We run shuttle services inside large housing estates and want small driverless electric pods for short trips between homes, gates and garages. We need 20 a year.

1. Four seated riders with luggage, 450 kg in all.
2. At most 3.8 m long, 2.35 m high and 1.75 m wide, with the door open or shut, to suit our bays and garage gates. At most 1,050 kg empty, for our lift.
3. Step into the cabin at most 280 mm; doorway at least 800 mm wide and 1.45 m high. At least 60 mm clear underneath when loaded and standing.
4. 18 km/h on the level. Fully loaded, it pulls away and holds on a 15% garage ramp. It turns within 12 m, kerb to kerb.
5. Traction rated at 7 kW on a nominal 51.2 V, the class our insurer and test gear cover.
6. Five hours of service per charge; recharged overnight (8 h) from a 230 V, 16 A socket.
7. It stops by itself for people and obstacles, within 7 m from 18 km/h. Riders and bystanders can stop it, and riders can get out without power.
8. A closing door presses on nobody with more than 150 N. A shut door stays shut when a rider leans on it with 700 N.
9. Outdoors all year, -10 to 40 °C, rain and washing; estate roads are lit at night. Our garage services it with hand tools.
10. Build cost near 45,000 euros each, and no more than 25,000 euros for moulds and tools to start the series.

The maker is a small special-vehicle builder with machining, welding, sheet work, plastics, laminating, woodwork and paint. Regional suppliers offer castings, forgings, extrusions, mouldings and electronics.

---

## Loads that follow from the brief

With about 950 kg empty, the loaded pod weighs 1,400 kg, or 3.4 kN a wheel. On a 15% ramp gravity pulls with 13,730 × 0.148 = 2,040 N. Rolling at 1.5% adds 206 N. On 261 mm wheels, pulling away takes 585 N m and holding takes 532 N m.

## Choices that set the layout

| Question | Taken | Alternative | Why it loses |
|---|---|---|---|
| Seats | two facing benches | two forward rows | one central doorway serves all four seats; rows need an aisle or a second door |
| Ends | same skin front and rear | distinct nose and tail | 11 forms for the fixed skin instead of 7 |
| Door | two leaves, 450 mm along, moving 60 mm out as they start | hinged leaves | 470 mm leaves swing the width to about 2.0 m |
| | | leaves sliding inside | an open leaf reaches 922 mm from the middle; the bulkhead's foot stands at 880 |
| Drive | one motor, 16:1, differential | two hub motors | 293 N m each without gears, in 12-inch rims that also hold the brakes, and two inverters |
| Steering | front axle | all wheels | the front axle alone meets 12 m |
| Skin | formed ABS | hand laminate | 15 panels a pod, 300 a year, each laid up by hand |

The cost aim decides the ends and the skin.

## A frame that fits under a low floor

The floor lies 240 mm up, so the ladder has only 100 mm of height. Its rails are 50 × 100 × 4 aluminium boxes with a second box welded alongside between the axles. About 1,100 kg rests on them; the rest is wheels, arms and subframe gear. Spread over the 2,580 mm wheelbase, that gives 10,800 × 2,580 / 8 over four boxes of 28,800 mm³: 30 MPa. On the suspension buffers I estimate 80 MPa, still to be tested, against 115 beside welds. Single rails would double that to 160 and fail. Steel boxes with 2 mm walls would do, but the 21 m of ladder would weigh 97 kg instead of 65 and could rust from inside.

A boxed subframe of 10 mm plate bolts on at each axle. It carries double wishbones and coil-over dampers. At 62 N/mm per wheel, the payload takes 1,104 / 62 = 18 of the 50 mm of upward travel.

## What each axis needs and gets

| Axis | Needed | Given |
|---|---|---|
| Traction | 585 N m at the axle | 60 × 16 = 960 N m peak, about 910 after losses; each half-shaft takes 900 |
| Holding | 532 N m | 45 × 16 = 720 N m from a spring-applied brake; rear parking calipers besides |
| Steering, standing, straight | about 4.7 kN | rack 5 kN rated, 7 kN peak |
| Door | about 140 N for seals and friction | 140 N rated, 270 N peak, limited to 150 N |
| Door lock | spring 10 rising to 15 N | 25 N solenoid |

The steering figure takes a grip of 0.8 and 244 N m a wheel. At full lock the inner arm's lever falls to 49 mm and the need reaches 7 kN, so the last of the lock is taken while rolling. The inner wheel turns 39°, the outer 30°. The outer tyre's path is 2,580 / sin 30° + 70 = 5.2 m in radius.

## A door that must stand being leaned on

A beam carries both leaves and moves out on two short rails under the crowns of two steel hoops. One screw with right- and left-hand threads drives the leaves apart. Rollers in a stainless track above and a threshold plate below pull them flush. The lock's hooks stand square to the leaves' way, so pushing a leaf along does not move the slide. Two pull handles, one inside and one behind the sill, draw the same slide by cable. Its wedge then parts the leaves by 35 mm for the fingers.

## Pieces for twenty pods

| Pieces | Material | Process and what it asks |
|---|---|---|
| Rails, cross members, sills | 6061 box | sawn, drilled, welded; sleeves where bolts clamp |
| Subframe plates | 6061, 10 mm | laser-cut; pivot holes reamed after welding |
| Wishbones, knuckles | 6061; 7075 | milled; dies for 160 and 80 a year would eat the tool budget |
| Pivot shafts | stainless 303 | turned and ground |
| Bulkheads, decks, benches | 5052, 3 mm | laser-cut; all but the decks folded, 4 mm inside radius |
| Hoops, bows | S235 square tube | bent, one radius per piece |
| Leaf frames | mainly S235 plate | laser-cut, welded |
| Skin | ABS, 4 mm | vacuum-formed; recesses with sloping walls, routed openings |
| Floor | 20 mm plywood | routed, sealed with paint |
| Seals | soft foam | laser-cut from sheet |

The panels, except the screwed aprons, and the 5 mm panes lie on polyurethane beds, mostly 4 mm thick, which shear as the ABS expands. Motor, transaxle, hubs, brakes, dampers, rack, glass, scanners and controllers are bought.

## Power, leads and hoses

Sixteen 3.2 V, 200 Ah iron phosphate cells store 10.2 kWh in a closed case under the rear bench, vented below the floor. A 300 A fuse, a keyed isolator and the battery manager's contactor lie ahead of every load on this pack. Its leads to the front run in one conduit under the floor, 12 V and signal leads in the other. Hoses and sensor leads arch freely from subframe to knuckle, 280 mm long over at most 205. A scanner looks out at each end; two stop buttons are in the cabin and one is on the tail.

## Building it and getting back in

The ladder and subframes come first, then drive, corners, floor, bulkheads, battery and electronics. Decks and benches follow. The upper frame is trimmed on a stand with its door drive and lowered on. Leaves, skin, glass and wheel covers close the job.

The drive lifts out through a 470 × 310 mm hatch in the front deck, the climate unit through one at the rear. Five screws free an apron, and five free a bench lid over fuses or battery.

## Check against the brief

1. Four seats, 450 kg: met at rest, 30 MPa in the rails against 115 beside welds; buffer loads and the welds' fatigue to be tested. Luggage stands in the 1,110 mm between the seats; whether four pairs of legs still fit is to be tried.
2. Size: met; 3,454 long over the scanners, 2,100 high, 1,608 wide with the door open. Mass: to be tested; 950 kg is an estimate.
3. Step 246 mm, doorway 898 × 1,618 mm: met. Clearance: to be tested; about 67 mm under the sill bolts (105, less 18 of spring and an estimated 20 of tyre), a margin of only 7.
4. Speed: met, 19 to 20 km/h at 3,300 rpm. Ramp: pulling away and holding are met on torque. With half the weight on them, the front tyres need a grip of 2,246 / 6,790 = 0.33 to pull away, and more as load shifts to the rear; wet ramps are to be tested. Rated torque alone climbs only about 7%, so motor heat on long ramps is to be tested. Turning: met, 10.6 m.
5. 7 kW, 51.2 V: met.
6. Five hours: missed in non-stop service, to be tested in mixed. They allow a mean of 2.0 kW; non-stop loaded driving with full cooling takes about 2.7 kW (206 N × 5 m/s / 0.8 = 1.3 for traction, 1.2 for cooling, 0.2 for the 12 V gear) and gives 3.8 hours. Cells of 314 Ah must replace these, in a case altered to suit: 16.1 kWh / 2.7 = 6.0 hours, or five once a sixth is lost to age and reserve, at a cost to be worked out. That leaves nothing for starts and ramps, whose draw must be known before the cells are ordered. Recharge: met, about 4 h at 3 kW, under 7 with those.
7. Stopping: to be tested. At 3 m/s² braking takes 4.2 m, which leaves 0.56 s to react. Stop buttons: provided in the cabin and at the tail, missing at the nose. Powerless exit: provided; pull forces to be tested.
8. Lean: to be tested. Door force: missed while the leaves move in, 60 mm over 113: on a hand at the jamb, two leaves at 150 N press with 300 × 113 / 60 = 565 N. The controller must hold each to 35 N until the seals touch, 70 × 113 / 60 = 132 N on the hand, and draw the lock back meanwhile. Friction takes an estimated 25 N of the 35; whether the door still shuts is to be tested. The drive has only 10 N between its need and the limit, which is lifted for the last 4 mm of the gap.
9. Rain, washing and heat: to be tested. Cold: missed for a pod left outside in hard frost; the battery manager cuts off frozen cells, so pods spend cold nights in the garage. The battery case must get heating mats, fed from the charging socket even while the cells are cut off, their power to be worked out. Hand-tool service: met for the hatches, aprons and lids above. Bonded panels and panes must be cut out and bonded anew, for which a repair method has still to be written.
10. Cost: not costed, neither the 45,000 euros a pod nor the 25,000 for tools; the forms for skin, leaves and wheel covers must be priced before release. Like ends, formed ABS, sawn and laser-cut stock and bought running gear serve it.

Some weak spots remain. Without an anti-roll bar the body rolls an estimated 7.5° per g. Full lock at 18 km/h takes the pod's middle round a radius of 4.2 m, which gives 25 / 4.2 = 6.0 m/s², or about 4.5°; the vehicle controller must slow the pod for bends, to a speed to be worked out from its centre of mass. A total loss of 12 V drops the holding brake in motion; it then asks the front tyres of an empty pod for a grip of 2,760 / 4,660 = 0.6. In the wet they may lock and the pod slides unsteered; a second 12 V supply that bypasses the fuse block must keep the holding brake off, and steering and wheel brakes working, until it stands. The corner lamps are markers, so the pod needs lit roads. Bystanders find a stop button only at the tail; the nose must get one too.

The model that follows doesn't have these changes yet. We release it only once the door's lower force limit, the larger cells, the battery heating, the second supply, the nose button and the speed limit for bends are in.

design.py (build123d, millimetres) builds the pieces and their assembly, and ends with product, the parts list, where each made piece names the folder of its shop programs. Part 1 of 6:

FILE: design.py
"""Four-seat driverless pod. The nose points to -y, the door is on the +x side; both ends have the same skin."""
import math
from collections import namedtuple
from contextlib import contextmanager
from functools import cache

from build123d import *


# ---------------------------------------------------------------- sizes: skin
# Waterlines of the body. z; nose; the corner's x, y and blend; half widths at 3/4, 1/2 and 1/4 of the way to the corner, and amidships
WATERLINES = [
    (0, 1700, 555, 1605, 140, 594, 682, 762, 780),
    (660, 1700, 555, 1605, 140, 594, 682, 762, 780),
    (845, 1700, 555, 1605, 140, 594, 682, 762, 780),
    (925, 1682, 490, 1600, 110, 565, 678, 760, 778),
    (1020, 1643, 412, 1586, 75, 522, 670, 754, 772),
    (1200, 1570, 402, 1518, 70, 520, 656, 736, 754),
    (1500, 1438, 388, 1390, 70, 500, 616, 686, 704),
    (1780, 1290, 368, 1248, 70, 464, 556, 612, 628),
    (1930, 1200, 350, 1162, 70, 430, 508, 554, 568),
    (2020, 1105, 308, 1072, 70, 380, 445, 485, 496),
    (2070, 900, 225, 872, 62, 278, 326, 355, 364),
    (2094, 520, 115, 504, 36, 143, 168, 183, 188),
    (2100, 130, 28, 126, 9, 35, 41, 45, 46),
]
SKIN = 4
BOND = 0.15  # methacrylate line between two pieces of ABS
BED, WET = 4, 0.3  # elastic polyurethane between ABS and glass, steel or wood, which 40 K shear by 1.5; a bed is drawn WET into what it wets
TAPE = (48, 2.5)  # glass tape laminated behind each seam of the skin: wide, thick
SKIRT_Z, APRON_Z, EAVE_Z = 120, 655, 1930  # lower edge, apron seam, roof seam
NOSE_HALF = 335  # seam between nose and quarter panels
SEAM = 3  # between two panels, which are trimmed within 1; the bonded seams are filled flush
DOOR_HALF, DOOR_EDGE, DOOR_Z, DOOR_GAP = 482, 472, 235, 6
# Outlines: corners as (y, z, radius) on the side, (x, z, radius) on the nose
SIDE_RECESS = [(-735, 272, 70), (-955, 880, 400), (-890, 1400, 900), (-665, 1916, 60)]
SIDE_DEPTH, BAND_DEPTH = 16, 7
OGEE_ANGLE = 9  # at which a recess leaves the surface
BANDS = [[(-755, 752, 34), (-835, 878, 34)], [(-645, 398, 34), (-700, 524, 34)]]
PILLAR_RECESS, PILLAR_DEPTH = [(-1020, 1098, 55), (-1440, 1098, 55), (-1048, 1912, 52), (-785, 1912, 70)], 14
PILLAR_PANE = [(-1092, 1188, 40), (-1332, 1188, 55), (-1022, 1830, 22), (-892, 1830, 70)]
WINDOW_BAND = [(-818, 1120, 50), (-765, 1440, 900), (-607, 1782, 24)]
WINDSCREEN, WINDSCREEN_DEPTH = [(-303, 978, 100), (-301, 1400, 900), (-260, 1868, 125)], 10
LAMP_Z, LAMP_TIP, LAMP_END = (730, 822), 358, (-1070, -1165)
ARCH = [(-838, SKIRT_Z), (-1088, APRON_Z)]  # the arch's sloping edge
ARCH_RETURN = 36
SENSOR_PANEL, SENSOR_GROOVE = [(-300, 198, 60), (-301, 638, 60)], (6, 34)  # the groove round it: deep, wide
APRON_HALF, WING_HALF, WING_Z = 372, 488, 280
APRON_RETURN, APRON_CORNER = (18, 30), 62  # its edge rolls in toward the wheel: deep, wide; radius at the top of the arch
GLASS, GLASS_LAP = 5, 18
DOOR_LAP, DOOR_RELIEF = 45, 28  # a leaf's skin laps behind its pane, and is cut back there to pass seal and quarter pane as it opens
ROOF_Z = WATERLINES[-1][0]
TRIM_ANGLE = 20  # a quarter panel's openings are cut this far round from square
SLANT = Plane.YZ.rotated((0, 0, -TRIM_ANGLE))
NOSE_ANGLE = 21.62  # a nose panel is trimmed lying on its four corners
NOSE_SLANT = Plane.XZ.rotated((-NOSE_ANGLE, 0, 0))
# Each panel's share of the skin: x, y and z from and to
QUARTER_BOX = (NOSE_HALF + SEAM, 800, -1700, -DOOR_HALF, SKIRT_Z, EAVE_Z - SEAM)
DOOR_BOX = (500, 800, -DOOR_EDGE, -DOOR_GAP / 2, DOOR_Z + DOOR_GAP, WINDOW_BAND[0][1] + DOOR_LAP)
DOOR_TOP_BOX = (*DOOR_BOX[:4], WINDOW_BAND[-1][1] - DOOR_LAP, EAVE_Z - DOOR_GAP)
SILL_BOX = (730, 800, SEAM - DOOR_HALF, DOOR_HALF - SEAM, SKIRT_Z, DOOR_Z)
CENTRE_BOX = (500, 800, SEAM - DOOR_HALF, DOOR_HALF - SEAM, SKIRT_Z, EAVE_Z - SEAM)
NOSE_BOX = (-NOSE_HALF, NOSE_HALF, -1720, -1120, APRON_Z, EAVE_Z - SEAM)
APRON_BOX = (-WING_HALF, WING_HALF, -1720, -1600, SKIRT_Z, APRON_Z - SEAM)
ROOF_BOX = (-600, 600, -1240, 1240, EAVE_Z, ROOF_Z + 20)
SCANNER, SCANNER_Z = (102, 85, 170), 385  # wide, deep, high
SONAR, SONAR_X, SONAR_Z = (60, 52, 70), 192, 343
CAMERA_D, CAMERA_Z = 20, 545

# ---------------------------------------------------------------- sizes: chassis and running gear
RAIL = (50, 100, 4, 1)  # box sections: wide, high, wall, corner
POST = (50, 50, 3, 1)
RAIL_X, RAIL_HALF, RAIL_TOP = 155, 1590, SKIRT_Z + RAIL[1]
RAIL_Z = RAIL_TOP - RAIL[1] / 2
DOUBLER_HALF = 1160  # a second box is welded along each rail between the axles: laden, they bear 30 MPa at rest and 80 on the buffers
CROSS_YS, CROSS_HALF = (-780, -470, -150, 150, 470, 780), RAIL_X - 1.5 * RAIL[0]
SILL_X, SILL_HALF, BUMPER_HALF = 665, 620, 290
RAIL_SLEEVE, SILL_SLEEVE, BEAM_SLEEVE = (30, 8.5), (25, 7), (16, 3.5)  # crush tubes for M12, M10 and M8 bolts through box sections and the floor
HEAVY_WASHER = 6  # DIN 7349, 30 across: 35 kN in an M12 bolt press on sleeve, foot or plate with 61 MPa
SLEEVE_PROUD = 6  # a sill's sleeves stand out below it, so that their washers clear the welds
BEARER, BEARER_X, BEARER_GAUGE, BULKHEAD_BOLT = (60, 60, 6), 393, 33, 908  # angles under the floor, to which battery, benches and bulkheads are bolted
RIB_Z, RIB, RIB_BOLTS = 150, 10, [(x, -1657) for x in (-180, 0, 180)]
APRON_TAB, TAB_BOLT = (120, 120, 10), (1560, 500)  # long, high, thick; y and z of its screw
APRON_HOLE = 7.5
RIVET_NUT = (9, 14, 5)  # M6: hole, length, plain length before the thread
FLOOR, FLOOR_HALF, MAT = 20, 935, 4
FLOOR_Z = RAIL_TOP + FLOOR
DUCT, DUCT_X, DUCT_HALF, DUCT_EXIT, DUCT_HOLE = (40, 2), 470, 520, 612, 44  # cable conduits under the floor
# Each lead in a conduit: its diameter, and its place across and up
POWER_LANES = {"plus": (12, -8, 5), "minus": (12, 8, 5), "converter": (8, 0, -9)}
SIGNAL_LANES = {"trunk": (10, 0, 11), "plus": (8, -11, 5), "minus": (8, 11, 5), "manager": (6, -10, -7), "ethernet": (6, 0, -12), "safety": (6, 10, -7)}
BRAKE_DUCT, BRAKE_DUCT_X, BRAKE_DUCT_HALF = (16, 2), 305, 830
SHEET, SHEET_BEND = 3, 4  # aluminium sheet and its inside radius
SHELF_HALF, SHELF_Y, SHELF_BOLTS = 255, (1414, 1586), (1440, 1500, 1560)
TRAY_BOLTS, TRAY_WASHER = (950, 1130, 1520), 1.6
AXLE_Y, TRACK, TYRE_D, TYRE_W = 1290, 1100, 522, 155
WHEEL_Z = TYRE_D / 2
KINGPIN_X = 480
WHEEL_PLANE = TRACK / 2 - KINGPIN_X
PLATE, PLATE_GAP = 10, 110  # subframe plates, and their distance from the axle
FOOT_BOLT = 80
CHEEK_X, CHEEK_Z = RAIL_X + RAIL[0] / 2 + 1, (135, 400)  # the webs that close each subframe into a box
EARTH_STUD = (-215, 450)
BEAM_X, BEAM_Z = 285, 740  # spring beams
ARM, ARM_T, BALL_RISE, TRAVEL = 260, 32, 98, 50  # wishbone length and thickness, ball joints above and below the hub, wheel travel
PIVOT_X = KINGPIN_X - ARM
BUSH = (20, 23, 20, 30, 1.5)  # bore, outside, body, flange, flange thickness
BUSH_PLAY = 0.14  # over its nominal bore as sold; pressing in takes 0.09 of it, which leaves 0.11 on the shaft
PIVOT_SHIM = 2  # at each end of a pivot shaft: peeled to suit the weldment and to set the caster
FIT_BOLT = (13, 29.5, 50)  # DIN 609 M12: shank, its length, whole length. The shank is a dowel between plate and shaft: 7.3 kN shear it with 55 MPa
ARM_HALF = PLATE_GAP - PIVOT_SHIM - BUSH[4] - 0.2
BALL_SEAT = 38
CLEVIS, CLEVIS_LONG, CLEVIS_BOLT, CLEVIS_EYE, CLEVIS_X = (40, 50, 4), 76, 27, 35, 365
DAMPER_FOOT = (CLEVIS_X, WHEEL_Z + BALL_RISE + ARM_T / 2 + CLEVIS_EYE)
DAMPER_HEAD = (BEAM_X, BEAM_Z - CLEVIS_EYE)
DAMPER = math.dist(DAMPER_FOOT, DAMPER_HEAD)
# Two-rate springs, 62 N/mm at the wheel from the empty height on: 450 kg take 18 of the 50 of travel, and the laden body rolls 7.5 degrees a g
SPRING_WIRE, SPRING_D, SPRING_FITTED, SPRING_SEAT = 13, 86, 205, 52
DAMPER_TOP, BUFFER_D = 190, 48  # the travel ends on a rubber buffer, for which the wheel has 10 more of room
# A corner's own frame: origin on the kingpin at hub height, z outboard, x toward the middle of the vehicle
KNUCKLE_BACK, KNUCKLE_FACE, KNUCKLE_HALF, HUB_PILOT = 35, 55, 72, 70
LUG, LUG_HALF, LUG_TIP = 16, 22, -32
STEER_ARM, STEER_INSET = 105, 12
STUD_RISE = BALL_RISE - KNUCKLE_HALF  # from a lug's face to the centre of its ball
# Ball studs seat on a taper of 18, 1:10 (ISO 7803), in steel sleeves; 7 kN on the ball bends a stud with 300 MPa
TAPER_D, TAPER, SLEEVE_SEAT, SLEEVE_FLANGE, STUD_THREAD = 18, 0.1, 24, (28, 2), 14
DRAW_UP = 0.2  # the nut pulls the taper this far past first touch, which makes it 0.02 tight
HUB_BOLTS = [(i * 32, k * 32) for i in (-1, 1) for k in (-1, 1)]
CALIPER_BOLTS = [(-88, -22), (-88, 22)]
STAY, STAY_DROP, STAY_BOLTS, STAY_KNEE, STAY_PLANE = (30, 6), 50, (52, 67), 96, -20
HUB_FACE, DISC_D, DISC_HAT, RIM_CENTRE = 110, 210, 6, 5
STUDS = [(50, 0), (0, 50), (-50, 0), (0, -50)]  # PCD 4 x 100, M12 x 1.5
COVER_R, COVER_RISE, COVER_EDGE, COVER_FACE, COVER_HEM, COVER_DRAFT, COVER_SCREWS = 283, 48, -30, 168, 180, 3, (12, 34)
JOINT_X = 100  # inner constant-velocity joint
RACK_OFFSET, RACK_TRAVEL, RACK_BOLTS = 150, 56, (70, 42)
RACK_HALF = KINGPIN_X - STEER_INSET - ARM
TIE_TUBE = 170
LAY_RISE, MOTOR_RISE, STAGE = 127, 237, 4  # transaxle shafts above the axle; the ratio of each stage
MOTOR_FACE, MOTOR_TAIL, BRAKE_FACE, MOTOR_BOLT = -60, 200, -128, 66
MOUNTS, MOUNT = [(-92, MOTOR_RISE), (-125, 20)], (70, 30)  # pairs of rubber mounts on each side: x and rise; diameter and height. Peak torque puts 1.1 kN on each and moves the case by 2
DRUM_NOTCH = (42, 60)  # in the subframe plates, 13 clear of the final drive: half width, and height above the axle

# ---------------------------------------------------------------- sizes: cabin
BULKHEAD_Y, BACK_LEAN, DECK_Z, DECK_LAP = 880, 15, 935, 45
LINER_Z, LINER = 668, 6
CLIMATE_HALF, AIR_Y, AIR_DUCT, EXHAUST = 175, 80, (215, 55), (112, 68)  # cabin air ducts: from the middle of the hatch, and half sizes; half sizes of the condenser's exhaust
EXTRACTOR = (90, 40)  # half sizes of the flap vent in the front hatch
CLIMATE_SOCKETS = [(-CLIMATE_HALF - 6, y, 430) for y in (-60, 60)]  # power and control, from the rear axle
BUTTON_BACK = 45  # from the face of the console to a button's terminals
BENCH_Y, BENCH_HALF, SEAT_Z, BENCH_END, BENCH_BOLTS = 570, 560, 635, 10, (-450, -250, 250, 450)
BENCH_PLAY, BENCH_OPENING = 2, (470, 592, 920)  # to each bench end; the service opening under the seat pads: half width, from and to in y
BENCH_LID, LID_TOP_SCREWS, LID_LIP_SCREWS = (490, 952, 35), [(x, 938) for x in (-478, 0, 478)], [(x, SEAT_Z - 21) for x in (-450, 450)]  # half width, rear edge, lip
PAD, PAD_EDGE, PAD_CORNER, CLOTH = (478, 390, 48), 12, 40, 1
GRAB, GRAB_X, GRAB_YS, GRAB_RISE, GRAB_BEND = (25, 2), 525, (615, 915), 240, 75
PILLAR, BOW = (40, 40, 2, 4), (25, 25, 1.5, 3)
HOOP_Y, HOOP_Z, HOOP_BEND, FOOT, CEILING_Z = 510, 2030, 170, 8, 1940  # the hoops arch into the roof, and the door gear hangs from their crowns
HOOP = [(SILL_X, FLOOR_Z + FOOT), (SILL_X, 1150), (600, 1520), (428, HOOP_Z)]
HOOP_BOLTS, SILL_WASHER = (555, 590), 2.5
JAMB, SEAL_LAND = 4, 20
# Seals are soft EPDM foam, 3 kPa at 30 %, drawn in their free shape
JAMB_SEAL, SEAL, SQUEEZE = (15, 10), 9, 0.3  # wide and deep; the thickness of the flat ones
LEAF_SEAL = 8  # square, squeezed by a quarter. At the drive it takes 70 N, the jamb and head seals 45 and friction 25
JAMB_Y = HOOP_Y - PILLAR[0] / 2
ROOF_RAIL_XS, ROOF_POST = (50, -180), HOOP_Z - PILLAR[1] / 2 - CEILING_Z - BOW[1]
BOW_FOOT, BOW_HEAD, BOW_BEND = (325, 1545, DECK_Z + SHEET + FOOT), (290, 1105, CEILING_Z + BOW[1] / 2), 80
PLUG, SLIDE = 60, 450  # door strokes
ROLLER_D, ROLLER_Y, ROLLER_XS = 13, 22, (548, 380)  # lower and upper roller, door shut
CATCH_XS = (718, 502)  # two more rollers, on the trailing stile, run into open slots as the leaf shuts
TRACK_T, TRACK_HALF, TRACK_EDGE, TRACK_ENTRY, TRACK_BEND, TRACK_ZS = 6, 528, 26, 28, 70, (FLOOR_Z, 1894)
HANGER, HANGER_Y, STILE, STILE_Y, LEAF_TUBE, LEAF_SKEW, LEAF_RAILS = 10, DOOR_GAP / 2, 10, 360, (20, 20, 2, 3), 4, (350, 1060)
STILE_DEEP, CATCH_Y = 40, STILE_Y + HANGER_Y - ROLLER_Y
LEAF_HEAD, LEAF_HEAD_T, LEAF_HEAD_Z = 80, 4, 1800
HEADER, HEADER_X, HEADER_Z, HEADER_YS = (120, 80, 10), 150, 1960, (-665, 665)  # the door beam: an angle; its inboard face and underside
GUIDE, CARRIAGE_BOLTS = (20, 17.5, 30), [(i * 18, k * 16) for i in (-1, 1) for k in (-1, 1)]  # profile rail size 20: wide, high, height with carriage
PLUG_RAIL, PLUG_X, LEAF_RAIL, LEAF_RAIL_X, CARRIAGE_YS = 150, 193, 1320, 247, (75, 165)
SCREW_X, SCREW_Z, SCREW_D, SCREW_LEAD, SCREW_HALF = 192, 1928, 18, 40, 540
BLOCK, BRACKET, LINK, GUARD_HALF = 20, 15, 5, 825
BRACKET_Y, LINK_Y, HEADER_TOP = HANGER_Y + HANGER, HANGER_Y + HANGER + BRACKET, HEADER_Z + HEADER[2]
# The lock lies on the beam: a sprung slide hooks behind a roller on each leaf. A solenoid draws it back by UNLOCK; either release handle draws it
# by RELEASE, and its wedge then pushes the leaves 35 further apart, for the fingers
LOCK_X, LOCK_Y, UNLOCK, RELEASE = 290, BRACKET_Y + BRACKET / 2, 12, 40
RELEASE_TAB, RELEASE_BODY = (45, 40, 5), 70  # the handles' tabs: reach, wide, thick; from a tab to the sheath
RELEASE_INSIDE = (SILL_X - PILLAR[1] / 2 - RELEASE_TAB[0], HOOP_Y, 1020)  # on the rear door pillar
RELEASE_OUTSIDE = (SILL_X - RAIL[0] / 2 - RELEASE_TAB[0], -560, SKIRT_Z + 36)  # behind the sill, under the front door pillar
CELL, CELL_POLE, CELL_ROWS, BATTERY_Y = (180, 70, 280), 55, 4, 727
CELL_PITCH, VENT = (CELL[0] + 1, CELL[1] + 1), (25, 3)
BOARD, BOARD_HOLES, BOARD_AT = (140, 90, 1.6), [*((i * 65, k * 40) for i in (-1, 1) for k in (-1, 1)), (7, 40), (-9, -29)], (-275, -785)
# The interlock board's terminals along its two edges
BOARD_TERMINALS = {"Supply": -52, "Precharge": -40, "Door relay": -28, "Steering relay": -16, "Contactor": 0, "Torque off": 14, "Wheel brakes": 28, "Motor brake": 46}
BOARD_INPUTS = {"Stop A": -32, "Stop B": -6, "Drive": 20, "Lift brake": 46}
AERIAL, AERIAL_AT = (100, 28), (sum(ROOF_RAIL_XS) / 2, -720, CEILING_Z)  # across and high; it looks up through the plastic roof


# ---------------------------------------------------------------- sketch helpers
X, Y, Z = Vector(1, 0, 0), Vector(0, 1, 0), Vector(0, 0, 1)
LOW = (Align.CENTER, Align.CENTER, Align.MIN)


def outline(corners):
    """A face through corners (a, b) or (a, b, radius)."""
    with BuildSketch() as sketch:
        with BuildLine():
            Polyline([c[:2] for c in corners], close=True)
        make_face()
        for a, b, radius in (c for c in corners if len(c) > 2):
            fillet(sketch.vertices().sort_by_distance((a, b, 0))[0], radius)
    face = sketch.face()
    return face if face.normal_at().Z > 0 else -face


def both(corners):
    """Half an outline, completed by its mirror image."""
    return [*corners, *((-c[0], *c[1:]) for c in reversed(corners))]


def grown(face, by):
    return Face(face.outer_wire().offset_2d(by))


def block(x0, x1, y0, y1, z0, z1):
    return Solid.make_box(abs(x1 - x0), abs(y1 - y0), abs(z1 - z0), Plane((min(x0, x1), min(y0, y1), min(z0, z1))))


def rod(d, start, end):
    run = Vector(end) - Vector(start)
    return Solid.make_cylinder(d / 2, run.length, Plane(start, z_dir=run))


def through_side(face):
    return Solid.extrude(Plane.YZ.offset(200) * face, X * 700)


def through_nose(face):
    return Solid.extrude(Plane.XZ.offset(1000) * face, Y * -800)


def mirrored(part):
    """The other hand of a piece."""
    with BuildPart() as other:
        add(part)
        mirror(about=Plane.XZ, mode=Mode.REPLACE)
    return other.part


def around(count, radius, start=0):
    return [(radius * math.cos(a), radius * math.sin(a)) for a in (math.radians(start + 360 * k / count) for k in range(count))]


def corners_of(x, y):
    return [(i * x, k * y) for i in (-1, 1) for k in (-1, 1)]


def at(origin, z=Z, x=None):
    return Location(Plane(origin=origin, x_dir=x, z_dir=z))


# A hole from its mouth inward. kind: "" drilled, "ream", "tap" through, or "blind" tapped; fine: the pitch, if not coarse
Bore = namedtuple("Bore", "d mouth along depth kind fine", defaults=["", None])
PITCH = {3: 0.5, 4: 0.7, 5: 0.8, 6: 1, 8: 1.25, 10: 1.5, 12: 1.75, 14: 2}


def downward(d, points, top, depth, kind=""):
    return [Bore(d, Vector(x, y, top), -Z, depth, kind) for x, y in points]


def drilled(bores):
    """What the bores take away."""
    cuts = [rod(b.d, b.mouth, b.mouth + b.along * b.depth) for b in bores]
    return cuts + [rod(b.d - PITCH[b.d], b.mouth, b.mouth + b.along * (b.depth + 2 * PITCH[b.d])) for b in bores if b.kind == "blind"]


def pierced(face, holes):
    """The face with round holes: {diameter: centres}."""
    with BuildSketch() as sketch:
        add(face)
        for d, centres in holes.items():
            with Locations(*centres):
                Circle(d / 2, mode=Mode.SUBTRACT)
    return sketch.face()


def oblong(x0, x1, y0, y1, radius=0):
    return outline([(x, y, radius)[:3 if radius else 2] for x, y in ((x0, y0), (x1, y0), (x1, y1), (x0, y1))])


def curved(*runs):
    """A face whose edge is, in turn, a chain of arcs through an odd number of points and a chain of straight lines."""
    with BuildSketch() as sketch:
        with BuildLine():
            for k, points in enumerate(runs):
                if k % 2:
                    Polyline(runs[k - 1][-1], *points, runs[(k + 1) % len(runs)][0])
                    continue
                for a, b, c in zip(points[::2], points[1::2], points[2::2]):
                    flat = abs((Vector(b) - Vector(a)).cross((Vector(c) - Vector(a)).normalized()).Z) < 0.1
                    Line(a, c) if flat else ThreePointArc(a, b, c)
        make_face()
    face = sketch.face()
    return face if face.normal_at().Z > 0 else -face


def plate(face, thickness, bores=()):
    with BuildPart() as part:
        extrude(face, thickness, dir=Z)
        if bores:
            add(drilled(bores), mode=Mode.SUBTRACT)
    return part.part


def turned(profile, bores=()):
    """A round piece about z from its half section (radius, z)."""
    with BuildPart() as part:
        revolve(Plane.XZ * outline(profile), Axis.Z)
        if bores:
            add(drilled(bores), mode=Mode.SUBTRACT)
    return part.part


def ring(bore, outside, z0, z1):
    return turned([(bore / 2, z0), (outside / 2, z0), (outside / 2, z1), (bore / 2, z1)])


def box_section(section):
    wide, high, wall, corner = section
    with BuildSketch() as sketch:
        RectangleRounded(wide, high, corner)
        add(oblong(wall - wide / 2, wide / 2 - wall, wall - high / 2, high / 2 - wall, max(corner - wall, 0)), mode=Mode.SUBTRACT)
    return sketch.face()


def box_bar(section, length, bores=()):
    """A length of box section along x, about the origin."""
    with BuildPart() as bar:
        extrude(Plane.YZ * box_section(section), length / 2, both=True)
        add(drilled(bores), mode=Mode.SUBTRACT)
    return bar.part


def bent(section, corners, radius):
    """Tube bent in the plane XZ."""
    with BuildPart() as tube:
        with BuildLine(Plane.XZ) as path:
            FilletPolyline(corners, radius=radius)
        start, after = (Vector(x, 0, z) for x, z in corners[:2])
        sweep(Plane(start, Y, after - start) * section, path.wire())
    return tube.part


class Folding:
    """Sheet folded about parallel lines. corners: the sharp corners (x, z) of its underside, starting along +x from the origin."""

    def __init__(self, corners, thickness=SHEET, radius=SHEET_BEND, k=0.43):
        self.thickness, self.radius, self.k = thickness, radius, k
        points = [Vector(x, 0, z) for x, z in corners]
        ways = [(b - a).normalized() for a, b in zip(points, points[1:])]
        self.angles = [math.degrees(math.atan2(-a.cross(b).Y, a.dot(b))) for a, b in zip(ways, ways[1:])]
        setbacks = [0, *((radius + thickness * (a > 0)) * math.tan(math.radians(abs(a) / 2)) for a in self.angles), 0]
        self.spans, self.planes, start = [], [], 0
        for i, way in enumerate(ways):
            self.length = start + (points[i + 1] - points[i]).length - setbacks[i] - setbacks[i + 1]
            self.spans.append((start, self.length))
            self.planes.append(Plane(points[i] + way * (setbacks[i] - start), way, way.cross(Y)))
            start = self.length + math.radians(abs([*self.angles, 0][i])) * (radius + k * thickness)

    def flat(self, leg, x, z):
        """Where a point of that leg lies along the blank."""
        return self.planes[leg].to_local_coords(Vector(x, 0, z)).X

    def fold(self, blank, bores=()):
        strip = lambda span: blank.intersect(oblong(*span, -2000, 2000)).faces()
        with BuildPart() as part:
            for plane, span in zip(self.planes, self.spans):
                extrude([plane * face for face in strip(span)], self.thickness, dir=plane.z_dir)
            for plane, (_, start), (end, _), angle in zip(self.planes, self.spans, self.spans[1:], self.angles):
                centre = plane.from_local_coords((start, 0, self.radius + self.thickness if angle > 0 else -self.radius))
                for box in (face.bounding_box() for face in strip((start, end))):
                    section = Plane.YZ.offset(start) * oblong(round(box.min.Y, 4), round(box.max.Y, 4), 0, self.thickness)
                    add(Solid.revolve(plane * section, abs(angle), Axis(centre, -Y if angle > 0 else Y)))
            if bores:
                add(drilled(bores), mode=Mode.SUBTRACT)
        return part.part


# ---------------------------------------------------------------- the body's surface
@cache
def waterline(z):
    """Control points all round the body at height z, from the middle of the nose by way of the door."""
    last = len(WATERLINES) - 2
    k = min(max(sum(row[0] <= z for row in WATERLINES) - 1, 0), last)
    low, high = WATERLINES[k], WATERLINES[k + 1]
    rise = high[0] - low[0]
    t = (z - low[0]) / rise

    def slope(row, column):
        p, q = ((WATERLINES[i + 1][column] - WATERLINES[i][column]) / (WATERLINES[i + 1][0] - WATERLINES[i][0]) for i in (max(row - 1, 0), min(row, last)))
        return rise * 2 * p * q / (p + q) if p * q > 0 else 0

    nose, x, y, blend, *widths = ((1 - t) ** 2 * ((1 + 2 * t) * low[c] + t * slope(k, c)) + t * t * ((3 - 2 * t) * high[c] + (t - 1) * slope(k + 1, c)) for c in range(1, 9))
    front = [(a, nose - (nose - y) * (a / x) ** 2) for a in (0, 0.42 * x, x - blend, x)]
    quarter = [*front, (x + (widths[0] - x) * 4 * blend / y, y - blend), *((w, y * (3 - i) / 4) for i, w in enumerate(widths))]
    half = [(a, -b) for a, b in quarter] + quarter[-2:0:-1]
    return half + [(-a, -b) for a, b in half]


def hull(u, z):
    """A point of the body's surface. u runs round it: 0 at the nose, 8 at the door, 32 at the nose again."""
    k, t = math.floor(u), u % 1
    weights = ((1 - t) ** 3, 3 * t ** 3 - 6 * t * t + 4, -3 * t ** 3 + 3 * t * t + 3 * t + 1, t ** 3)
    return Vector(*(sum(w * waterline(z)[(k + i - 1) % 32][c] for i, w in enumerate(weights)) / 6 for c in (0, 1)), z)


def outward(u, z):
    return (hull(u + 0.01, z) - hull(u - 0.01, z)).cross(hull(u, z + 0.2) - hull(u, z - 0.2)).normalized()


def under(u, z, depth):
    return hull(u, z) - outward(u, z) * depth


def station(a, z, on_nose=False, depth=0):
    """The u at which the side reaches y = a, or the nose x = a."""
    low, high = (-3.5, 3.5) if on_nose else (1, 15)
    for _ in range(24):
        u = (low + high) / 2
        point = under(u, z, depth) if depth else hull(u, z)
        low, high = (u, high) if (point.X if on_nose else point.Y) < a else (low, u)
    return u


def levels(z0, z1):
    """Heights of the lofted sections; on the roof they close up toward the crown."""
    if z1 == ROOF_Z:
        return [z1 - (z1 - z0) * (0.97 * (k / 40) ** 2.6 + 0.03 * k / 40) for k in range(40, -1, -1)]
    count = max(36, round((z1 - z0) / 28))
    return [z0 + (z1 - z0) * k / count for k in range(count + 1)]


def hull_solid(u0, u1, z0, z1, depth, back=None):
    """The body, less depth all over, between two stations and two heights. back: the plane that closes a part of the girth."""
    sections, heights = [], levels(z0, z1)
    for z in heights:
        points = [under(k / 2, z, depth) for k in range(round(2 * u0), round(2 * u1) + bool(back))]
        if z in (heights[0], heights[-1]):
            points = [Vector(p.X, p.Y, points[0].Z) for p in points]
        edges = [Edge.make_spline(points, periodic=not back, parameters=list(range(len(points) + (not back))))]
        if back:
            corners = [points[-1], points[-1].project_to_plane(back), points[0].project_to_plane(back), points[0]]
            edges += [Edge.make_line(a, b) for a, b in zip(corners, corners[1:])]
        sections.append(Wire(edges))
    return Solid.make_loft(sections)


def contours(face, width, on_nose, bowed):
    """Gives a function for the loop that lies so far within an outline on the body, and so deep. bowed: over that width it follows the curve of the body."""
    runs = []
    for edge in face.outer_wire().order_edges():
        runs.append([])
        count = 4 + int(edge.length / 70)
        for k in range(count + 1):
            at, way = edge.position_at(k / count), edge.tangent_at(k / count)
            here, ahead, behind, inside = (hull(station(p.X, p.Y, on_nose), p.Y) for p in (at, at + way, at - way, at + (face.center() - at).normalized()))
            normal = outward(station(at.X, at.Y, on_nose), at.Y)
            across = normal.cross(ahead - behind).normalized()
            across *= math.copysign(1, across.dot(inside - here))
            foot = here + across * width
            runs[-1].append((here, across, normal, (foot - hull(station(foot.X if on_nose else foot.Y, foot.Z, on_nose), foot.Z)).dot(normal) * bowed))
    runs = [[*a[:-1], b[0]] for a, b in zip(runs, runs[1:] + runs[:1])]

    def loop(inset, down, plane=None):
        spots = [[here + across * inset - normal * (down + sag * (inset / width) ** 2) for here, across, normal, sag in run] for run in runs]
        return Wire([Edge.make_spline([p.project_to_plane(plane) if plane else p for p in points], parameters=list(range(len(points)))) for points in spots])

    return loop


def groove(face, depth, width, wall):
    """What a rounded groove just inside an outline takes from the nose."""
    lead, loop, wave = width * math.tan(math.radians(OGEE_ANGLE)) / math.pi, contours(face, width, True, False), []
    for t in ((k * (width + 4) / 10 - 2) / width for k in range(11)):
        sin, cos = math.sin(math.pi * t), math.cos(math.pi * t)
        lean = math.atan2(math.pi * cos * (lead + 2 * (depth - lead) * abs(sin)), width)
        wave.append((width * t - wall * math.sin(lean), sin * (lead + (depth - lead) * abs(sin)) + wall * math.cos(lean)))
    front = Plane.XZ.offset(1800)
    loops = [loop(*wave[0], front), *(loop(*step) for step in wave), loop(*wave[-1], front)]
    return Solid(Shell([Face(loops[0], [loops[-1]]), *walls_through(loops)]))


def walls_through(loops):
    return [face for shell in (Shell.make_loft(loops[:2], True), Shell.make_loft(loops[1:-1]), Shell.make_loft(loops[-2:], True)) for face in shell.faces()]


def recess(face, depth, width, wall, floor, top=0, on_nose=False, bowed=False):
    """What a recess takes from the body. It starts at the outline, top under the surface, and sinks to its depth in an ogee of that width.
    wall gives the same for the inside of the skin; floor: the stations and heights between which it lies."""
    back, lead = Plane.XZ if on_nose else Plane.YZ, width * math.tan(math.radians(OGEE_ANGLE))
    loop, ogee = contours(face, width, on_nose, bowed), []
    for t in ((k * (width + 12) / 8 - 6) / width for k in range(9)):
        lean = math.atan2(lead + (depth - lead) * (1 - math.cos(math.tau * t)), width)
        ogee.append((width * t - wall * math.sin(lean), top + lead * t + (depth - lead) * (t - math.sin(math.tau * t) / math.tau) + wall * math.cos(lean)))
    loops = [loop(*ogee[0], back.offset(1800)), *(loop(*step) for step in ogee), loop(*ogee[-1], back.offset(100))]
    plug = Solid(Shell([Face(loops[0]), Face(loops[-1]), *walls_through(loops)]))
    return plug.cut(hull_solid(*floor, top + depth + wall, back))


@cache
def side_form(wall):
    """The side of the body as a solid, from the nose seam to behind the door; with wall, what the skin is drawn over."""
    with BuildPart() as form:
        add(hull_solid(1, 10, 0, 2010, wall, Plane.YZ))
        add(recess(outline(PILLAR_RECESS), PILLAR_DEPTH, 40, wall, (2.5, 6.5, 1040, 1990), bowed=True), mode=Mode.SUBTRACT)
        add(recess(outline(both(SIDE_RECESS)), SIDE_DEPTH, 46, wall, (5, 11, 150, 1990), bowed=True), mode=Mode.SUBTRACT)
        for band in BANDS:
            add(recess(outline(both(band)), BAND_DEPTH, 24, wall, (5.5, 10.5, 280, 930), top=SIDE_DEPTH), mode=Mode.SUBTRACT)
        bevel = [(arch_y(15) + 48, 15, 75), (-1300, 15, 75), (-1300, APRON_Z - 6, 75), (arch_y(APRON_Z - 6) + 48, APRON_Z - 6, 75)]
        add(recess(outline(bevel), ARCH_RETURN, 64, wall, (3.5, 7, -10, 700)), mode=Mode.SUBTRACT)
    return form.part


def arch_y(z):
    (y0, z0), (y1, z1) = ARCH
    return y0 + (y1 - y0) * (z - z0) / (z1 - z0)


@cache
def nose_form(wall):
    with BuildPart() as form:
        add(hull_solid(-4.5, 4.5, 550, 2010, wall, Plane.XZ))
        add(recess(grown(outline(both(WINDSCREEN)), 23), WINDSCREEN_DEPTH, 22, wall, (-4.5, 4.5, 550, 2010), on_nose=True), mode=Mode.SUBTRACT)
    return form.part


@cache
def apron_form(wall):
    with BuildPart() as form:
        add(hull_solid(-4, 4, 0, 800, wall, Plane.XZ))
        add(groove(outline(both(SENSOR_PANEL)), *SENSOR_GROOVE, wall), mode=Mode.SUBTRACT)
        lap, tip = APRON_RETURN[1] - 10, WING_HALF + 37
        arch = [(APRON_HALF - lap, WING_Z - lap, 35 + lap), (tip, WING_Z - lap, 45), (tip, APRON_Z + 40, 45), (APRON_HALF - lap, APRON_Z + 40, 115)]
        for side in (-1, 1):
            add(recess(outline([(side * x, z, radius) for x, z, radius in arch]), *APRON_RETURN, wall, (-4, 4, 150, 760), on_nose=True, bowed=True), mode=Mode.SUBTRACT)
    return form.part


@cache
def roof_form(wall):
    return hull_solid(0, 32, 1880, ROOF_Z, wall)


def skin(form, bounds):
    """The formed sheet within bounds."""
    with BuildPart() as sheet:
        add(form(0))
        add(block(*bounds), mode=Mode.INTERSECT)
        add(form(SKIN), mode=Mode.SUBTRACT)
    return sheet.part


@cache
def skin_x(y, z):
    """Half the width inside the skin, with its recesses and the return of the wheel arch."""
    return max(point.X for point, _ in side_form(SKIN).find_intersection_points(Axis((300, -abs(y), z), X)))


# ---------------------------------------------------------------- skin panels
def band_part(y0, y1):
    """The window band between two upright seams."""
    with BuildSketch() as pane:
        add(outline(both(WINDOW_BAND)))
        add(outline([(y0, 0), (y1, 0), (y1, EAVE_Z), (y0, EAVE_Z)]), mode=Mode.INTERSECT)
    return pane.face()


def opening(pane, lap=GLASS_LAP):
    """The window behind a pane, with corners that a router can cut."""
    return grown(grown(pane, -lap - 10), 10)


def slanted(corners, depth=0, on_nose=False):
    """Corners on the body, as seen along the direction in which a quarter panel is trimmed."""
    return [(SLANT.to_local_coords(under(station(a, z, on_nose), z, depth)).X, z, *rest) for a, z, *rest in corners]


def through_slant(face):
    return Solid.extrude(SLANT.offset(400) * face, SLANT.z_dir * 800)


def lamp_slot():
    return outline([*slanted([(LAMP_END[0], LAMP_Z[0], 16), (LAMP_END[1], LAMP_Z[1], 40)]), *slanted([(LAMP_TIP, z, 18) for z in LAMP_Z[::-1]], on_nose=True)])


def quarter_openings():
    (low_y, low, _), bow, (top_y, top, _) = WINDOW_BAND
    light = outline(slanted([(-DOOR_HALF, low), (low_y, low), bow[:2], (top_y, top), (-DOOR_HALF, top)], SIDE_DEPTH))
    pillar = outline(slanted([(y, z, max(r, 32)) for y, z, r in PILLAR_PANE], PILLAR_DEPTH))
    arch = outline([*slanted([(arch_y(60), 60), (*ARCH[1], 12)], ARCH_RETURN - 10), (-1600, APRON_Z), (-1600, 60)])
    return {"quarter light": opening(light), "pillar window": opening(pillar), "lamp slot": lamp_slot(), "wheel arch": arch}


def door_light():
    return band_part(-DOOR_EDGE, -DOOR_GAP / 2)


RELIEF_ZS = (WINDOW_BAND[0][1] - 2, WINDOW_BAND[-1][1] + 2)


def door_relief(end=-1, corner=7):
    return oblong(end * (DOOR_EDGE - DOOR_RELIEF), end * (DOOR_EDGE + 40), *RELIEF_ZS, corner)


def leaf_skin(bounds, relief):
    with BuildPart() as panel:
        add(skin(side_form, bounds))
        add(through_side(relief), mode=Mode.SUBTRACT)
    return panel.part


def centre_light():
    return band_part(DOOR_GAP - DOOR_HALF, DOOR_HALF - DOOR_GAP)


def apron_openings():
    notch = [(APRON_HALF, APRON_Z + 6, APRON_CORNER), (APRON_HALF, WING_Z, 35), (560, WING_Z), (560, APRON_Z + 6)]
    square = lambda x, z, w, h: outline([(x + i * w / 2, z + k * h / 2, 7) for i, k in ((-1, -1), (1, -1), (1, 1), (-1, 1))])
    return {"scanner window": square(0, SCANNER_Z, SCANNER[0] + 8, SCANNER[2] + 8), "camera hole": Face(Wire.make_circle(CAMERA_D / 2 + 0.5, Plane((0, CAMERA_Z, 0)))),
            "left sensor hole": square(SONAR_X, SONAR_Z, SONAR[0] + 2, SONAR[2] + 2), "right sensor hole": square(-SONAR_X, SONAR_Z, SONAR[0] + 2, SONAR[2] + 2),
            "left arch": outline(notch), "right arch": outline([(-c[0], *c[1:]) for c in notch])}


@cache
def make_quarter_panel_a():
    """Front left and rear right: corner pillar, shoulder, wheel arch and the side up to the door."""
    with BuildPart() as panel:
        add(skin(side_form, QUARTER_BOX))
        add([through_slant(face) for face in quarter_openings().values()], mode=Mode.SUBTRACT)
    return panel.part


def make_quarter_panel_b():
    return mirrored(make_quarter_panel_a())


@cache
def make_door_skin_a():
    return leaf_skin(DOOR_BOX, door_relief())


def make_door_skin_b():
    return mirrored(make_door_skin_a())


@cache
def make_door_top_a():
    return leaf_skin(DOOR_TOP_BOX, door_relief(corner=0))


def make_door_top_b():
    return mirrored(make_door_top_a())


def make_sill_panel():
    return skin(side_form, SILL_BOX)


def make_centre_panel():
    # The fixed wall opposite the door
    with BuildPart() as panel:
        add(skin(side_form, CENTRE_BOX))
        add(through_side(opening(centre_light(), DOOR_LAP)), mode=Mode.SUBTRACT)
    return panel.part


def windscreen_opening():
    return opening(outline(both([(x, NOSE_SLANT.to_local_coords(under(station(x, z, True), z, WINDSCREEN_DEPTH)).Y, radius) for x, z, radius in WINDSCREEN])))


def make_nose_panel():
    with BuildPart() as panel:
        add(skin(nose_form, NOSE_BOX))
        add(Solid.extrude(NOSE_SLANT.offset(1500) * windscreen_opening(), NOSE_SLANT.z_dir * 600), mode=Mode.SUBTRACT)
    return panel.part


def make_apron():
    with BuildPart() as panel:
        add(skin(apron_form, APRON_BOX))
        add([through_nose(face) for face in apron_openings().values()], mode=Mode.SUBTRACT)
    return panel.part


def make_roof():
    return skin(roof_form, ROOF_BOX)


# ---------------------------------------------------------------- glazing
# Seats of the panes: depth in the body; stations and heights between which it lies; the plane behind it
NOSE_SEAT = (WINDSCREEN_DEPTH, (-4.5, 4.5, 550, 2010), Plane.XZ)
PILLAR_SEAT = (PILLAR_DEPTH, (2.5, 6.5, 1040, 1990), Plane.YZ)
SIDE_SEAT = (SIDE_DEPTH, (5, 11, 1040, 1900), Plane.YZ)


def layer(face, seat, low, high):
    """What lies within an outline, between two heights over a seat."""
    depth, span, back = seat
    with BuildPart() as part:
        add(through_nose(face) if back == Plane.XZ else through_side(face))
        add(hull_solid(*span, depth - high, back), mode=Mode.INTERSECT)
        add(hull_solid(*span, depth - low, back), mode=Mode.SUBTRACT)
    return part.part


def pane(face, seat):
    return layer(face, seat, BED, BED + GLASS)


def border(face, outer, inner):
    return Face(grown(face, outer).outer_wire(), [grown(face, inner).outer_wire()])


def pane_bed(face, seat, lap=GLASS_LAP):
    return layer(border(face, -0.5, 3 - lap), seat, -WET, BED + WET)


def quarter_light():
    return band_part(-1000, -DOOR_HALF - 2)


def make_windscreen():
    return pane(outline(both(WINDSCREEN)), NOSE_SEAT)


def make_windscreen_bed():
    return pane_bed(outline(both(WINDSCREEN)), NOSE_SEAT)


def make_windscreen_trim():
    return layer(border(outline(both(WINDSCREEN)), 4, -10), NOSE_SEAT, BED + GLASS - WET, BED + GLASS + 2)


@cache
def make_pillar_pane_a():
    return pane(outline(PILLAR_PANE), PILLAR_SEAT)


def make_pillar_pane_b():
    return mirrored(make_pillar_pane_a())


@cache
def make_pillar_bed_a():
    return pane_bed(outline(PILLAR_PANE), PILLAR_SEAT)


def make_pillar_bed_b():
    return mirrored(make_pillar_bed_a())


@cache
def make_quarter_pane_a():
    return pane(quarter_light(), SIDE_SEAT)


def make_quarter_pane_b():
    return mirrored(make_quarter_pane_a())


@cache
def make_quarter_bed_a():
    return pane_bed(quarter_light(), SIDE_SEAT)


def make_quarter_bed_b():
    return mirrored(make_quarter_bed_a())


@cache
def make_door_pane_a():
    return pane(door_light(), SIDE_SEAT)


def make_door_pane_b():
    return mirrored(make_door_pane_a())


def door_bed(z):
    return layer(oblong(DOOR_RELIEF + 3 - DOOR_EDGE, -DOOR_GAP - 1, z + 1, z + DOOR_LAP - 8), SIDE_SEAT, -WET, BED + WET)


@cache
def make_waist_bed_a():
    return door_bed(WINDOW_BAND[0][1])


def make_waist_bed_b():
    return mirrored(make_waist_bed_a())


@cache
def make_top_bed_a():
    return door_bed(DOOR_TOP_BOX[4] + 7)


def make_top_bed_b():
    return mirrored(make_top_bed_a())


def make_centre_pane():
    return pane(centre_light(), SIDE_SEAT)


def make_centre_bed():
    return pane_bed(centre_light(), SIDE_SEAT, DOOR_LAP - 20)


# ---------------------------------------------------------------- lamps and wheel covers
def side_x(y, z, depth):
    """The point on the side of the body at -|y| and z, so deep under its surface."""
    return under(station(-abs(y), z, depth=depth), z, depth)


def nose_y(x, z, depth):
    return -under(station(x, z, True, depth), z, depth).Y


LAMP_MID = sum(LAMP_Z) / 2
LAMP_BOX = (NOSE_HALF - 25, 700, -1700, LAMP_END[0] + 15, -64, 64)  # the housing laps behind the nose panel and locates it
LAMP_WALL, LED_SPAN, LED_HOLE, LED_ROWS, INDICATOR_U = 3, (2, 3.15), 0.08, (-14, 14), 3.8
LAMP_RIM, REFLECTOR, SIDE_REFLECTOR, END_REFLECTOR = 5, 1.5, (4.2, 5.6), (1.8, 1.95)  # the rim's width; the reflectors' thickness and stations
LENS = 1  # clear sheet over the whole slot, flush with the skin


def corner_line(u0, u1, depth):
    return Edge.make_spline([under(u0 + (u1 - u0) * k / 24, LAMP_MID, depth).project_to_plane(Plane.XY) for k in range(25)])


def corner_band(u0, u1, outer, inner, half):
    """A level band round the corner of the body, between two depths."""
    with BuildPart() as band:
        with BuildSketch():
            with BuildLine():
                edges = [corner_line(u0, u1, depth) for depth in (outer, inner)]
                add(edges)
                for end in (0, 1):
                    Line(edges[0] @ end, edges[1] @ end)
            make_face()
        extrude(amount=half, both=True)
    return band.part


def lamp_spot(u, depth=SKIN + BOND):
    return under(u, LAMP_MID, depth) - Z * LAMP_MID, outward(u, LAMP_MID)


LAMP_BORES = [Bore(d, spot + normal * 2, -normal, 8) for d, (spot, normal) in ((22.5, lamp_spot(INDICATOR_U)), (14, lamp_spot(LED_SPAN[1] + LED_HOLE)))]


def make_lamp_housing():
    with BuildPart() as housing:
        add(corner_band(1, 6, SKIN + BOND, SKIN + BOND + LAMP_WALL, 100))
        add(block(*LAMP_BOX), mode=Mode.INTERSECT)
        add(drilled(LAMP_BORES), mode=Mode.SUBTRACT)
    return housing.part


@cache
def make_led_strip():
    with BuildPart() as strip:
        add(corner_band(*LED_SPAN, 2.5, SKIN + BOND - 0.1, 10))
        for k in range(10):
            spot, normal = lamp_spot(LED_SPAN[0] + (LED_SPAN[1] - LED_SPAN[0]) * (k + 0.5) / 10, 3)
            add(rod(9, spot, spot + normal * 1.5))
    return strip.part


def make_indicator():
    return turned([(0, -24), (11, -24), (11, 0), (27, 0), (27, 1.2), (20, 2.2), (0, 2.6)])


def in_lamp_slot(face, span, outer, inner):
    with BuildPart() as part:
        add(corner_band(*span, outer, inner, 100).translate(Z * LAMP_MID))
        add(through_slant(face), mode=Mode.INTERSECT)
    return part.part


@cache
def make_lamp_bed_a():
    """The black rim that seals housing and lens to the edge of their slot."""
    return in_lamp_slot(border(lamp_slot(), WET, -LAMP_RIM), (1, 6), LENS - WET, SKIN + BOND + WET)


def make_lamp_bed_b():
    return mirrored(make_lamp_bed_a())


@cache
def make_lamp_lens_a():
    return in_lamp_slot(grown(lamp_slot(), -1.5), (1, 6), 0, LENS)


def make_lamp_lens_b():
    return mirrored(make_lamp_lens_a())


@cache
def make_side_reflector_a():
    return in_lamp_slot(grown(lamp_slot(), -2 * LAMP_RIM), SIDE_REFLECTOR, SKIN + BOND - REFLECTOR, SKIN + BOND - 0.05)


def make_side_reflector_b():
    return mirrored(make_side_reflector_a())


def make_end_reflector():
    return corner_band(*END_REFLECTOR, SKIN + BOND - REFLECTOR, SKIN + BOND - 0.05, LAMP_Z[1] - LAMP_MID - 2 * LAMP_RIM)


COVER_BOX = (-300, 300, COVER_HEM - WHEEL_Z, 400, COVER_EDGE, 200)


def cover_radius(z, wall=0):
    return COVER_R - wall - (z - COVER_EDGE) * math.tan(math.radians(COVER_DRAFT))


@cache
def cover_form(wall):
    """A wheel cover as a solid: drafted wall, bevelled rim, and a dish with two steps round a raised centre."""
    face, bevel, ease = COVER_FACE - wall, COVER_FACE - 34, wall * math.tan(math.pi / 8)
    rim = Plane.XZ * outline([(0, -70), (cover_radius(-70, wall), -70), (cover_radius(bevel - ease, wall), bevel - ease, 22 - wall), (240 - ease, face, 22 - wall), (0, face)])
    steps = [(190, 0, -1), (170, -7, 1), (118, -7, -1), (100, -13, 1), (88, -13, 1), (70, -7, -1)]
    dish = [(0, face + 7), (210, face + 7), (210, face), *((r + wall / 6 * (1 if r < 95 else -1), face + z, 26 + side * wall) for r, z, side in steps), (0, face - 7)]
    with BuildPart() as form:
        revolve(rim, Axis.Z, 180)
        extrude([rim, rim.mirror(Plane.YZ)], 260, dir=-Y)
        add(turned(dish), mode=Mode.SUBTRACT)
    return form.part.translate(Y * COVER_RISE)


COVER_NORMALS = {side: Vector(side, 0, math.tan(math.radians(COVER_DRAFT))).normalized() for side in (-1, 1)}
COVER_BORES = [Bore(6.6, Vector(side * cover_radius(z), -STAY_DROP, z) + normal, -normal, SKIN + 2) for side, normal in COVER_NORMALS.items() for z in COVER_SCREWS]


def make_wheel_cover():
    with BuildPart() as cover:
        add(skin(cover_form, COVER_BOX))
        add(drilled(COVER_BORES), mode=Mode.SUBTRACT)
    return cover.part


# The stay's own x starts at its foot, and its z runs inboard from the knuckle's back
STAY_START = STAY_BOLTS[0] - 9
STAY_FOLD = Folding([(x - STAY_START, KNUCKLE_BACK - z) for x, z in ((STAY_START, KNUCKLE_BACK), (STAY_KNEE, KNUCKLE_BACK), (STAY_KNEE, STAY_PLANE), *((cover_radius(z, SKIN + STAY[1] + 0.05), z) for z in (STAY_PLANE, 46)))], STAY[1], 8)
STAY_BORES = [Bore(6, Vector(cover_radius(z) - STAY_START, 0, KNUCKLE_BACK - z) + inward * SKIN, inward, STAY[1] + 1, "tap") for z in COVER_SCREWS for inward in [COVER_NORMALS[-1]]]


def stay_blank():
    return pierced(oblong(0, STAY_FOLD.length, -STAY[0] / 2, STAY[0] / 2, 3), {6.6: [(x - STAY_START, 0) for x in STAY_BOLTS]})


def make_cover_stay():
    return STAY_FOLD.fold(stay_blank(), STAY_BORES)


# ---------------------------------------------------------------- ladder chassis
def vent(section):
    return [Bore(6, Vector(0, 0, -section[1] / 2), Z, section[2] + 1)]


RAIL_BORES = [
    *downward(RAIL_SLEEVE[0] + 0.1, [(end * AXLE_Y + k * FOOT_BOLT, 0) for end in (-1, 1) for k in (-1, 1)], RAIL[1] / 2, RAIL[1]),
    *downward(RIVET_NUT[0], [(end * y, 0) for end in (-1, 1) for y in SHELF_BOLTS], RAIL[1] / 2, RAIL[2]),
    *(Bore(RIVET_NUT[0], Vector(end * y, 0, -RAIL[1] / 2), Z, RAIL[2]) for end in (-1, 1) for y in TRAY_BOLTS), *vent(RAIL)]
OUTRIGGER_BORES = [Bore(d + 0.25, Vector(x - (RAIL_X + SILL_X) / 2, RAIL[0] / 2, 0), -Y, RAIL[0]) for d, x in ((DUCT[0], DUCT_X), (BRAKE_DUCT[0], BRAKE_DUCT_X))] + vent(RAIL)
SILL_BORES = downward(SILL_SLEEVE[0] + 0.1, [(end * y, 0) for end in (-1, 1) for y in HOOP_BOLTS], RAIL[1] / 2, RAIL[1])


def make_rail():
    return box_bar(RAIL, 2 * RAIL_HALF, RAIL_BORES)


def make_rail_doubler():
    return box_bar(RAIL, 2 * DOUBLER_HALF, vent(RAIL))

def make_cross_member():
    return box_bar(RAIL, 2 * CROSS_HALF, vent(RAIL))


def make_outrigger():
    return box_bar(RAIL, SILL_X - RAIL_X - RAIL[0], OUTRIGGER_BORES)


def pipe(section, half):
    d, wall = section
    return ring(d - 2 * wall, d, -half, half)


def make_conduit():
    return pipe(DUCT, DUCT_HALF)


def make_rail_sleeve():
    return pipe(RAIL_SLEEVE, RAIL[1] / 2)


def make_brake_conduit():
    return pipe(BRAKE_DUCT, BRAKE_DUCT_HALF)


def make_sill_sleeve():
    return pipe(SILL_SLEEVE, (RAIL[1] + FLOOR + SLEEVE_PROUD) / 2)


def make_floor_sleeve():
    return pipe(BEAM_SLEEVE, FLOOR / 2)


def make_beam_sleeve():
    return pipe(BEAM_SLEEVE, RAIL[0] / 2)


def make_sill():
    return box_bar(RAIL, 2 * SILL_HALF, SILL_BORES)


def make_bumper_beam():
    return box_bar(RAIL, 2 * BUMPER_HALF, BUMPER_BORES)


def behind_apron(front, back):
    """The room between apron and bumper beam, less so much at each."""
    edge = [(x, -nose_y(x, RIB_Z, SKIN + front)) for x in range(-280, 281, 140)]
    return curved(edge, [(x, -RAIL_HALF - RAIL[0] - back) for x in (edge[-1][0], edge[0][0])])


RIB_BORES = downward(6, RIB_BOLTS, RIB, RIB, "tap")


def apron_rib_blank():
    return behind_apron(3, 0)


def make_apron_rib():
    return plate(apron_rib_blank(), RIB, RIB_BORES)


def apron_cleat_blank():
    return pierced(behind_apron(BOND, 3), {APRON_HOLE: RIB_BOLTS})


def make_apron_cleat():
    return plate(apron_cleat_blank(), RIB)


def tab_reach(across, depth):
    return nose_y(SHELF_HALF + across, TAB_BOLT[1], SKIN + depth) - TAB_BOLT[0]


def apron_tab_blank():
    front = tab_reach(APRON_TAB[2], BED)
    return pierced(oblong(front - APRON_TAB[0], front, -APRON_TAB[1] / 2, APRON_TAB[1] / 2, 3), {APRON_HOLE: [(0, 0)]})


def make_apron_tab():
    return plate(apron_tab_blank(), APRON_TAB[2])


def undertray_blank():
    with BuildSketch() as blank:
        add(oblong(-195, 195, -RAIL_HALF - RAIL[0], -CROSS_YS[-1], 15))
        with Locations((0, -AXLE_Y)), GridLocations(EXHAUST[0] / 2, 0, 4, 1):
            RectangleRounded(EXHAUST[0] / 2 - 8, 2 * EXHAUST[1], 8, mode=Mode.SUBTRACT)  # warm air leaves here
    return pierced(blank.face(), {7: [(side * RAIL_X, -y) for side in (-1, 1) for y in TRAY_BOLTS], 38: [(x, y - AXLE_Y) for x, y in corners_of(RAIL_X, FOOT_BOLT)]})


def make_undertray():
    return plate(undertray_blank(), SHEET)


# The shelf in each nose; its sides close the wheel arches
SHELF_HIGH = LINER_Z + 10 - RAIL_TOP
SHELF_FOLD = Folding([(0, 0), (SHELF_HIGH, 0), (SHELF_HIGH, 2 * SHELF_HALF), (0, 2 * SHELF_HALF)])


def shelf_blank():
    middle, drop = SHELF_FOLD.length / 2, RAIL_TOP + SHELF_HIGH - TAB_BOLT[1]
    return pierced(oblong(0, SHELF_FOLD.length, *SHELF_Y, 6), {6.6: [(middle + side * RAIL_X, y) for side in (-1, 1) for y in SHELF_BOLTS], RIVET_NUT[0]: [(s, TAB_BOLT[0]) for s in (drop, SHELF_FOLD.length - drop)]})


def make_bay_shelf():
    return SHELF_FOLD.fold(shelf_blank())


# ---------------------------------------------------------------- subframes and suspension
ACCESSORY_Z, ACCESSORY_BOLTS = 590, corners_of(140, 55)
INVERTER_Z, INVERTER_BOLTS, RESERVOIR_Z, RESERVOIR_BOLTS = 405, corners_of(97, 68), 772, [(-50, 0), (50, 0)]
SUBFRAME_BORES = [bore for d, bolts, rise in ((8, ACCESSORY_BOLTS, ACCESSORY_Z), (5, INVERTER_BOLTS, INVERTER_Z), (6, RESERVOIR_BOLTS, RESERVOIR_Z), (6, [EARTH_STUD], 0))
                  for bore in downward(d, [(x, rise + z) for x, z in bolts], PLATE, PLATE, "tap")]
PIVOT_BORES = downward(FIT_BOLT[0], [(x, WHEEL_Z + z) for x, z in corners_of(PIVOT_X, BALL_RISE)], PLATE, PLATE, "ream")


def subframe_blank():
    top = BEAM_Z + RAIL[0] + 10
    with BuildSketch() as blank:
        add(outline(both([(CHEEK_X, RAIL_TOP), (CHEEK_X, CHEEK_Z[0], 8), (246, CHEEK_Z[0], 24), (246, 250, 12), (168, 274, 12), (168, 314, 12), (246, 334, 12), (246, 400, 40), (345, 730, 20), (345, top, 10)])))
        add([oblong(-105, 105, 545, 745, 30), oblong(-DRUM_NOTCH[0], DRUM_NOTCH[0], SKIRT_Z, WHEEL_Z + DRUM_NOTCH[1], 12)], mode=Mode.SUBTRACT)
        add([outline([(side * 170, 480, 10), (side * 280, 710, 15), (side * 170, 710, 15)]) for side in (-1, 1)], mode=Mode.SUBTRACT)
    return pierced(blank.face(), {12.5: [(x, WHEEL_Z + z) for x, z in both([RACK_BOLTS])], 11: [(x, WHEEL_Z + z) for x, z in both(MOUNTS)]})


def make_subframe_plate():
    return plate(subframe_blank(), PLATE, SUBFRAME_BORES + PIVOT_BORES)


def subframe_cheek_blank():
    return pierced(oblong(-PLATE_GAP, PLATE_GAP, *CHEEK_Z), {84: [(0, WHEEL_Z)]})


def make_subframe_cheek():
    return plate(subframe_cheek_blank(), PLATE)


def subframe_foot_blank():
    half = CHEEK_X - RAIL_X
    return pierced(outline([(-28, -half, 6), (PLATE_GAP - FOOT_BOLT, -half), (PLATE_GAP - FOOT_BOLT, half), (-28, half, 6)]), {13: [(0, 0)]})


def make_subframe_foot():
    return plate(subframe_foot_blank(), PLATE)


SPRING_BEAM_BORES = [Bore(BEAM_SLEEVE[0] + 0.1, Vector(0, RAIL[0] / 2, side * CLEVIS_BOLT), -Y, RAIL[0]) for side in (-1, 1)] + vent(RAIL)
POST_HIGH = DECK_Z - BEAM_Z - RAIL[0]


def make_spring_beam():
    return box_bar(RAIL, 2 * PLATE_GAP, SPRING_BEAM_BORES)


def make_deck_post():
    return box_bar(POST, POST_HIGH, vent(POST))


ARM_BORES = [Bore(BUSH[1], Vector(0, ARM_HALF, 0), -Y, 2 * ARM_HALF, "ream")]
ARM_TAPS = [(CLEVIS_X - PIVOT_X + side * CLEVIS_BOLT, 0) for side in (-1, 1)]


def wishbone_outline():
    half = [(ARM + 28, 28, 27), (195, 28, 60), (40, ARM_HALF, 40), (-18, ARM_HALF, 3), (-18, ARM_HALF - 30, 3), (26, ARM_HALF - 30, 20), (95, 32, 20)]
    return outline([*half, *((x, -y, r) for x, y, r in reversed(half))])


def make_wishbone():
    with BuildPart() as arm:
        extrude(pierced(wishbone_outline(), {BALL_SEAT: [(ARM, 0)], 8: ARM_TAPS}), ARM_T / 2, both=True)
        chamfer(arm.edges().filter_by(GeomType.CIRCLE).filter_by(lambda edge: abs(edge.radius - BALL_SEAT / 2) < 0.01).sort_by(Axis.Z)[-1], 0.8)
        add(drilled(ARM_BORES), mode=Mode.SUBTRACT)
    return arm.part


def stepped(d, length, edge=1):
    """Half section of a plain bar about the origin, with broken ends."""
    return [(0, -length / 2), (d / 2 - edge, -length / 2), (d / 2, edge - length / 2), (d / 2, length / 2 - edge), (d / 2 - edge, length / 2), (0, length / 2)]


def end_taps(d, length, depth):
    return [Bore(d, Z * (end * length / 2), Z * -end, depth, "blind") for end in (-1, 1)]


# Turned bars: diameter, length, thread, its depth
PIVOT_SHAFT = (BUSH[0] - 0.06, 2 * (PLATE_GAP - PIVOT_SHIM), 12, 35)
PIVOT_SEAT, PIVOT_EDGE = (FIT_BOLT[0], 13), 0.5  # bored H7 for the shank: diameter and depth; the chamfer outside
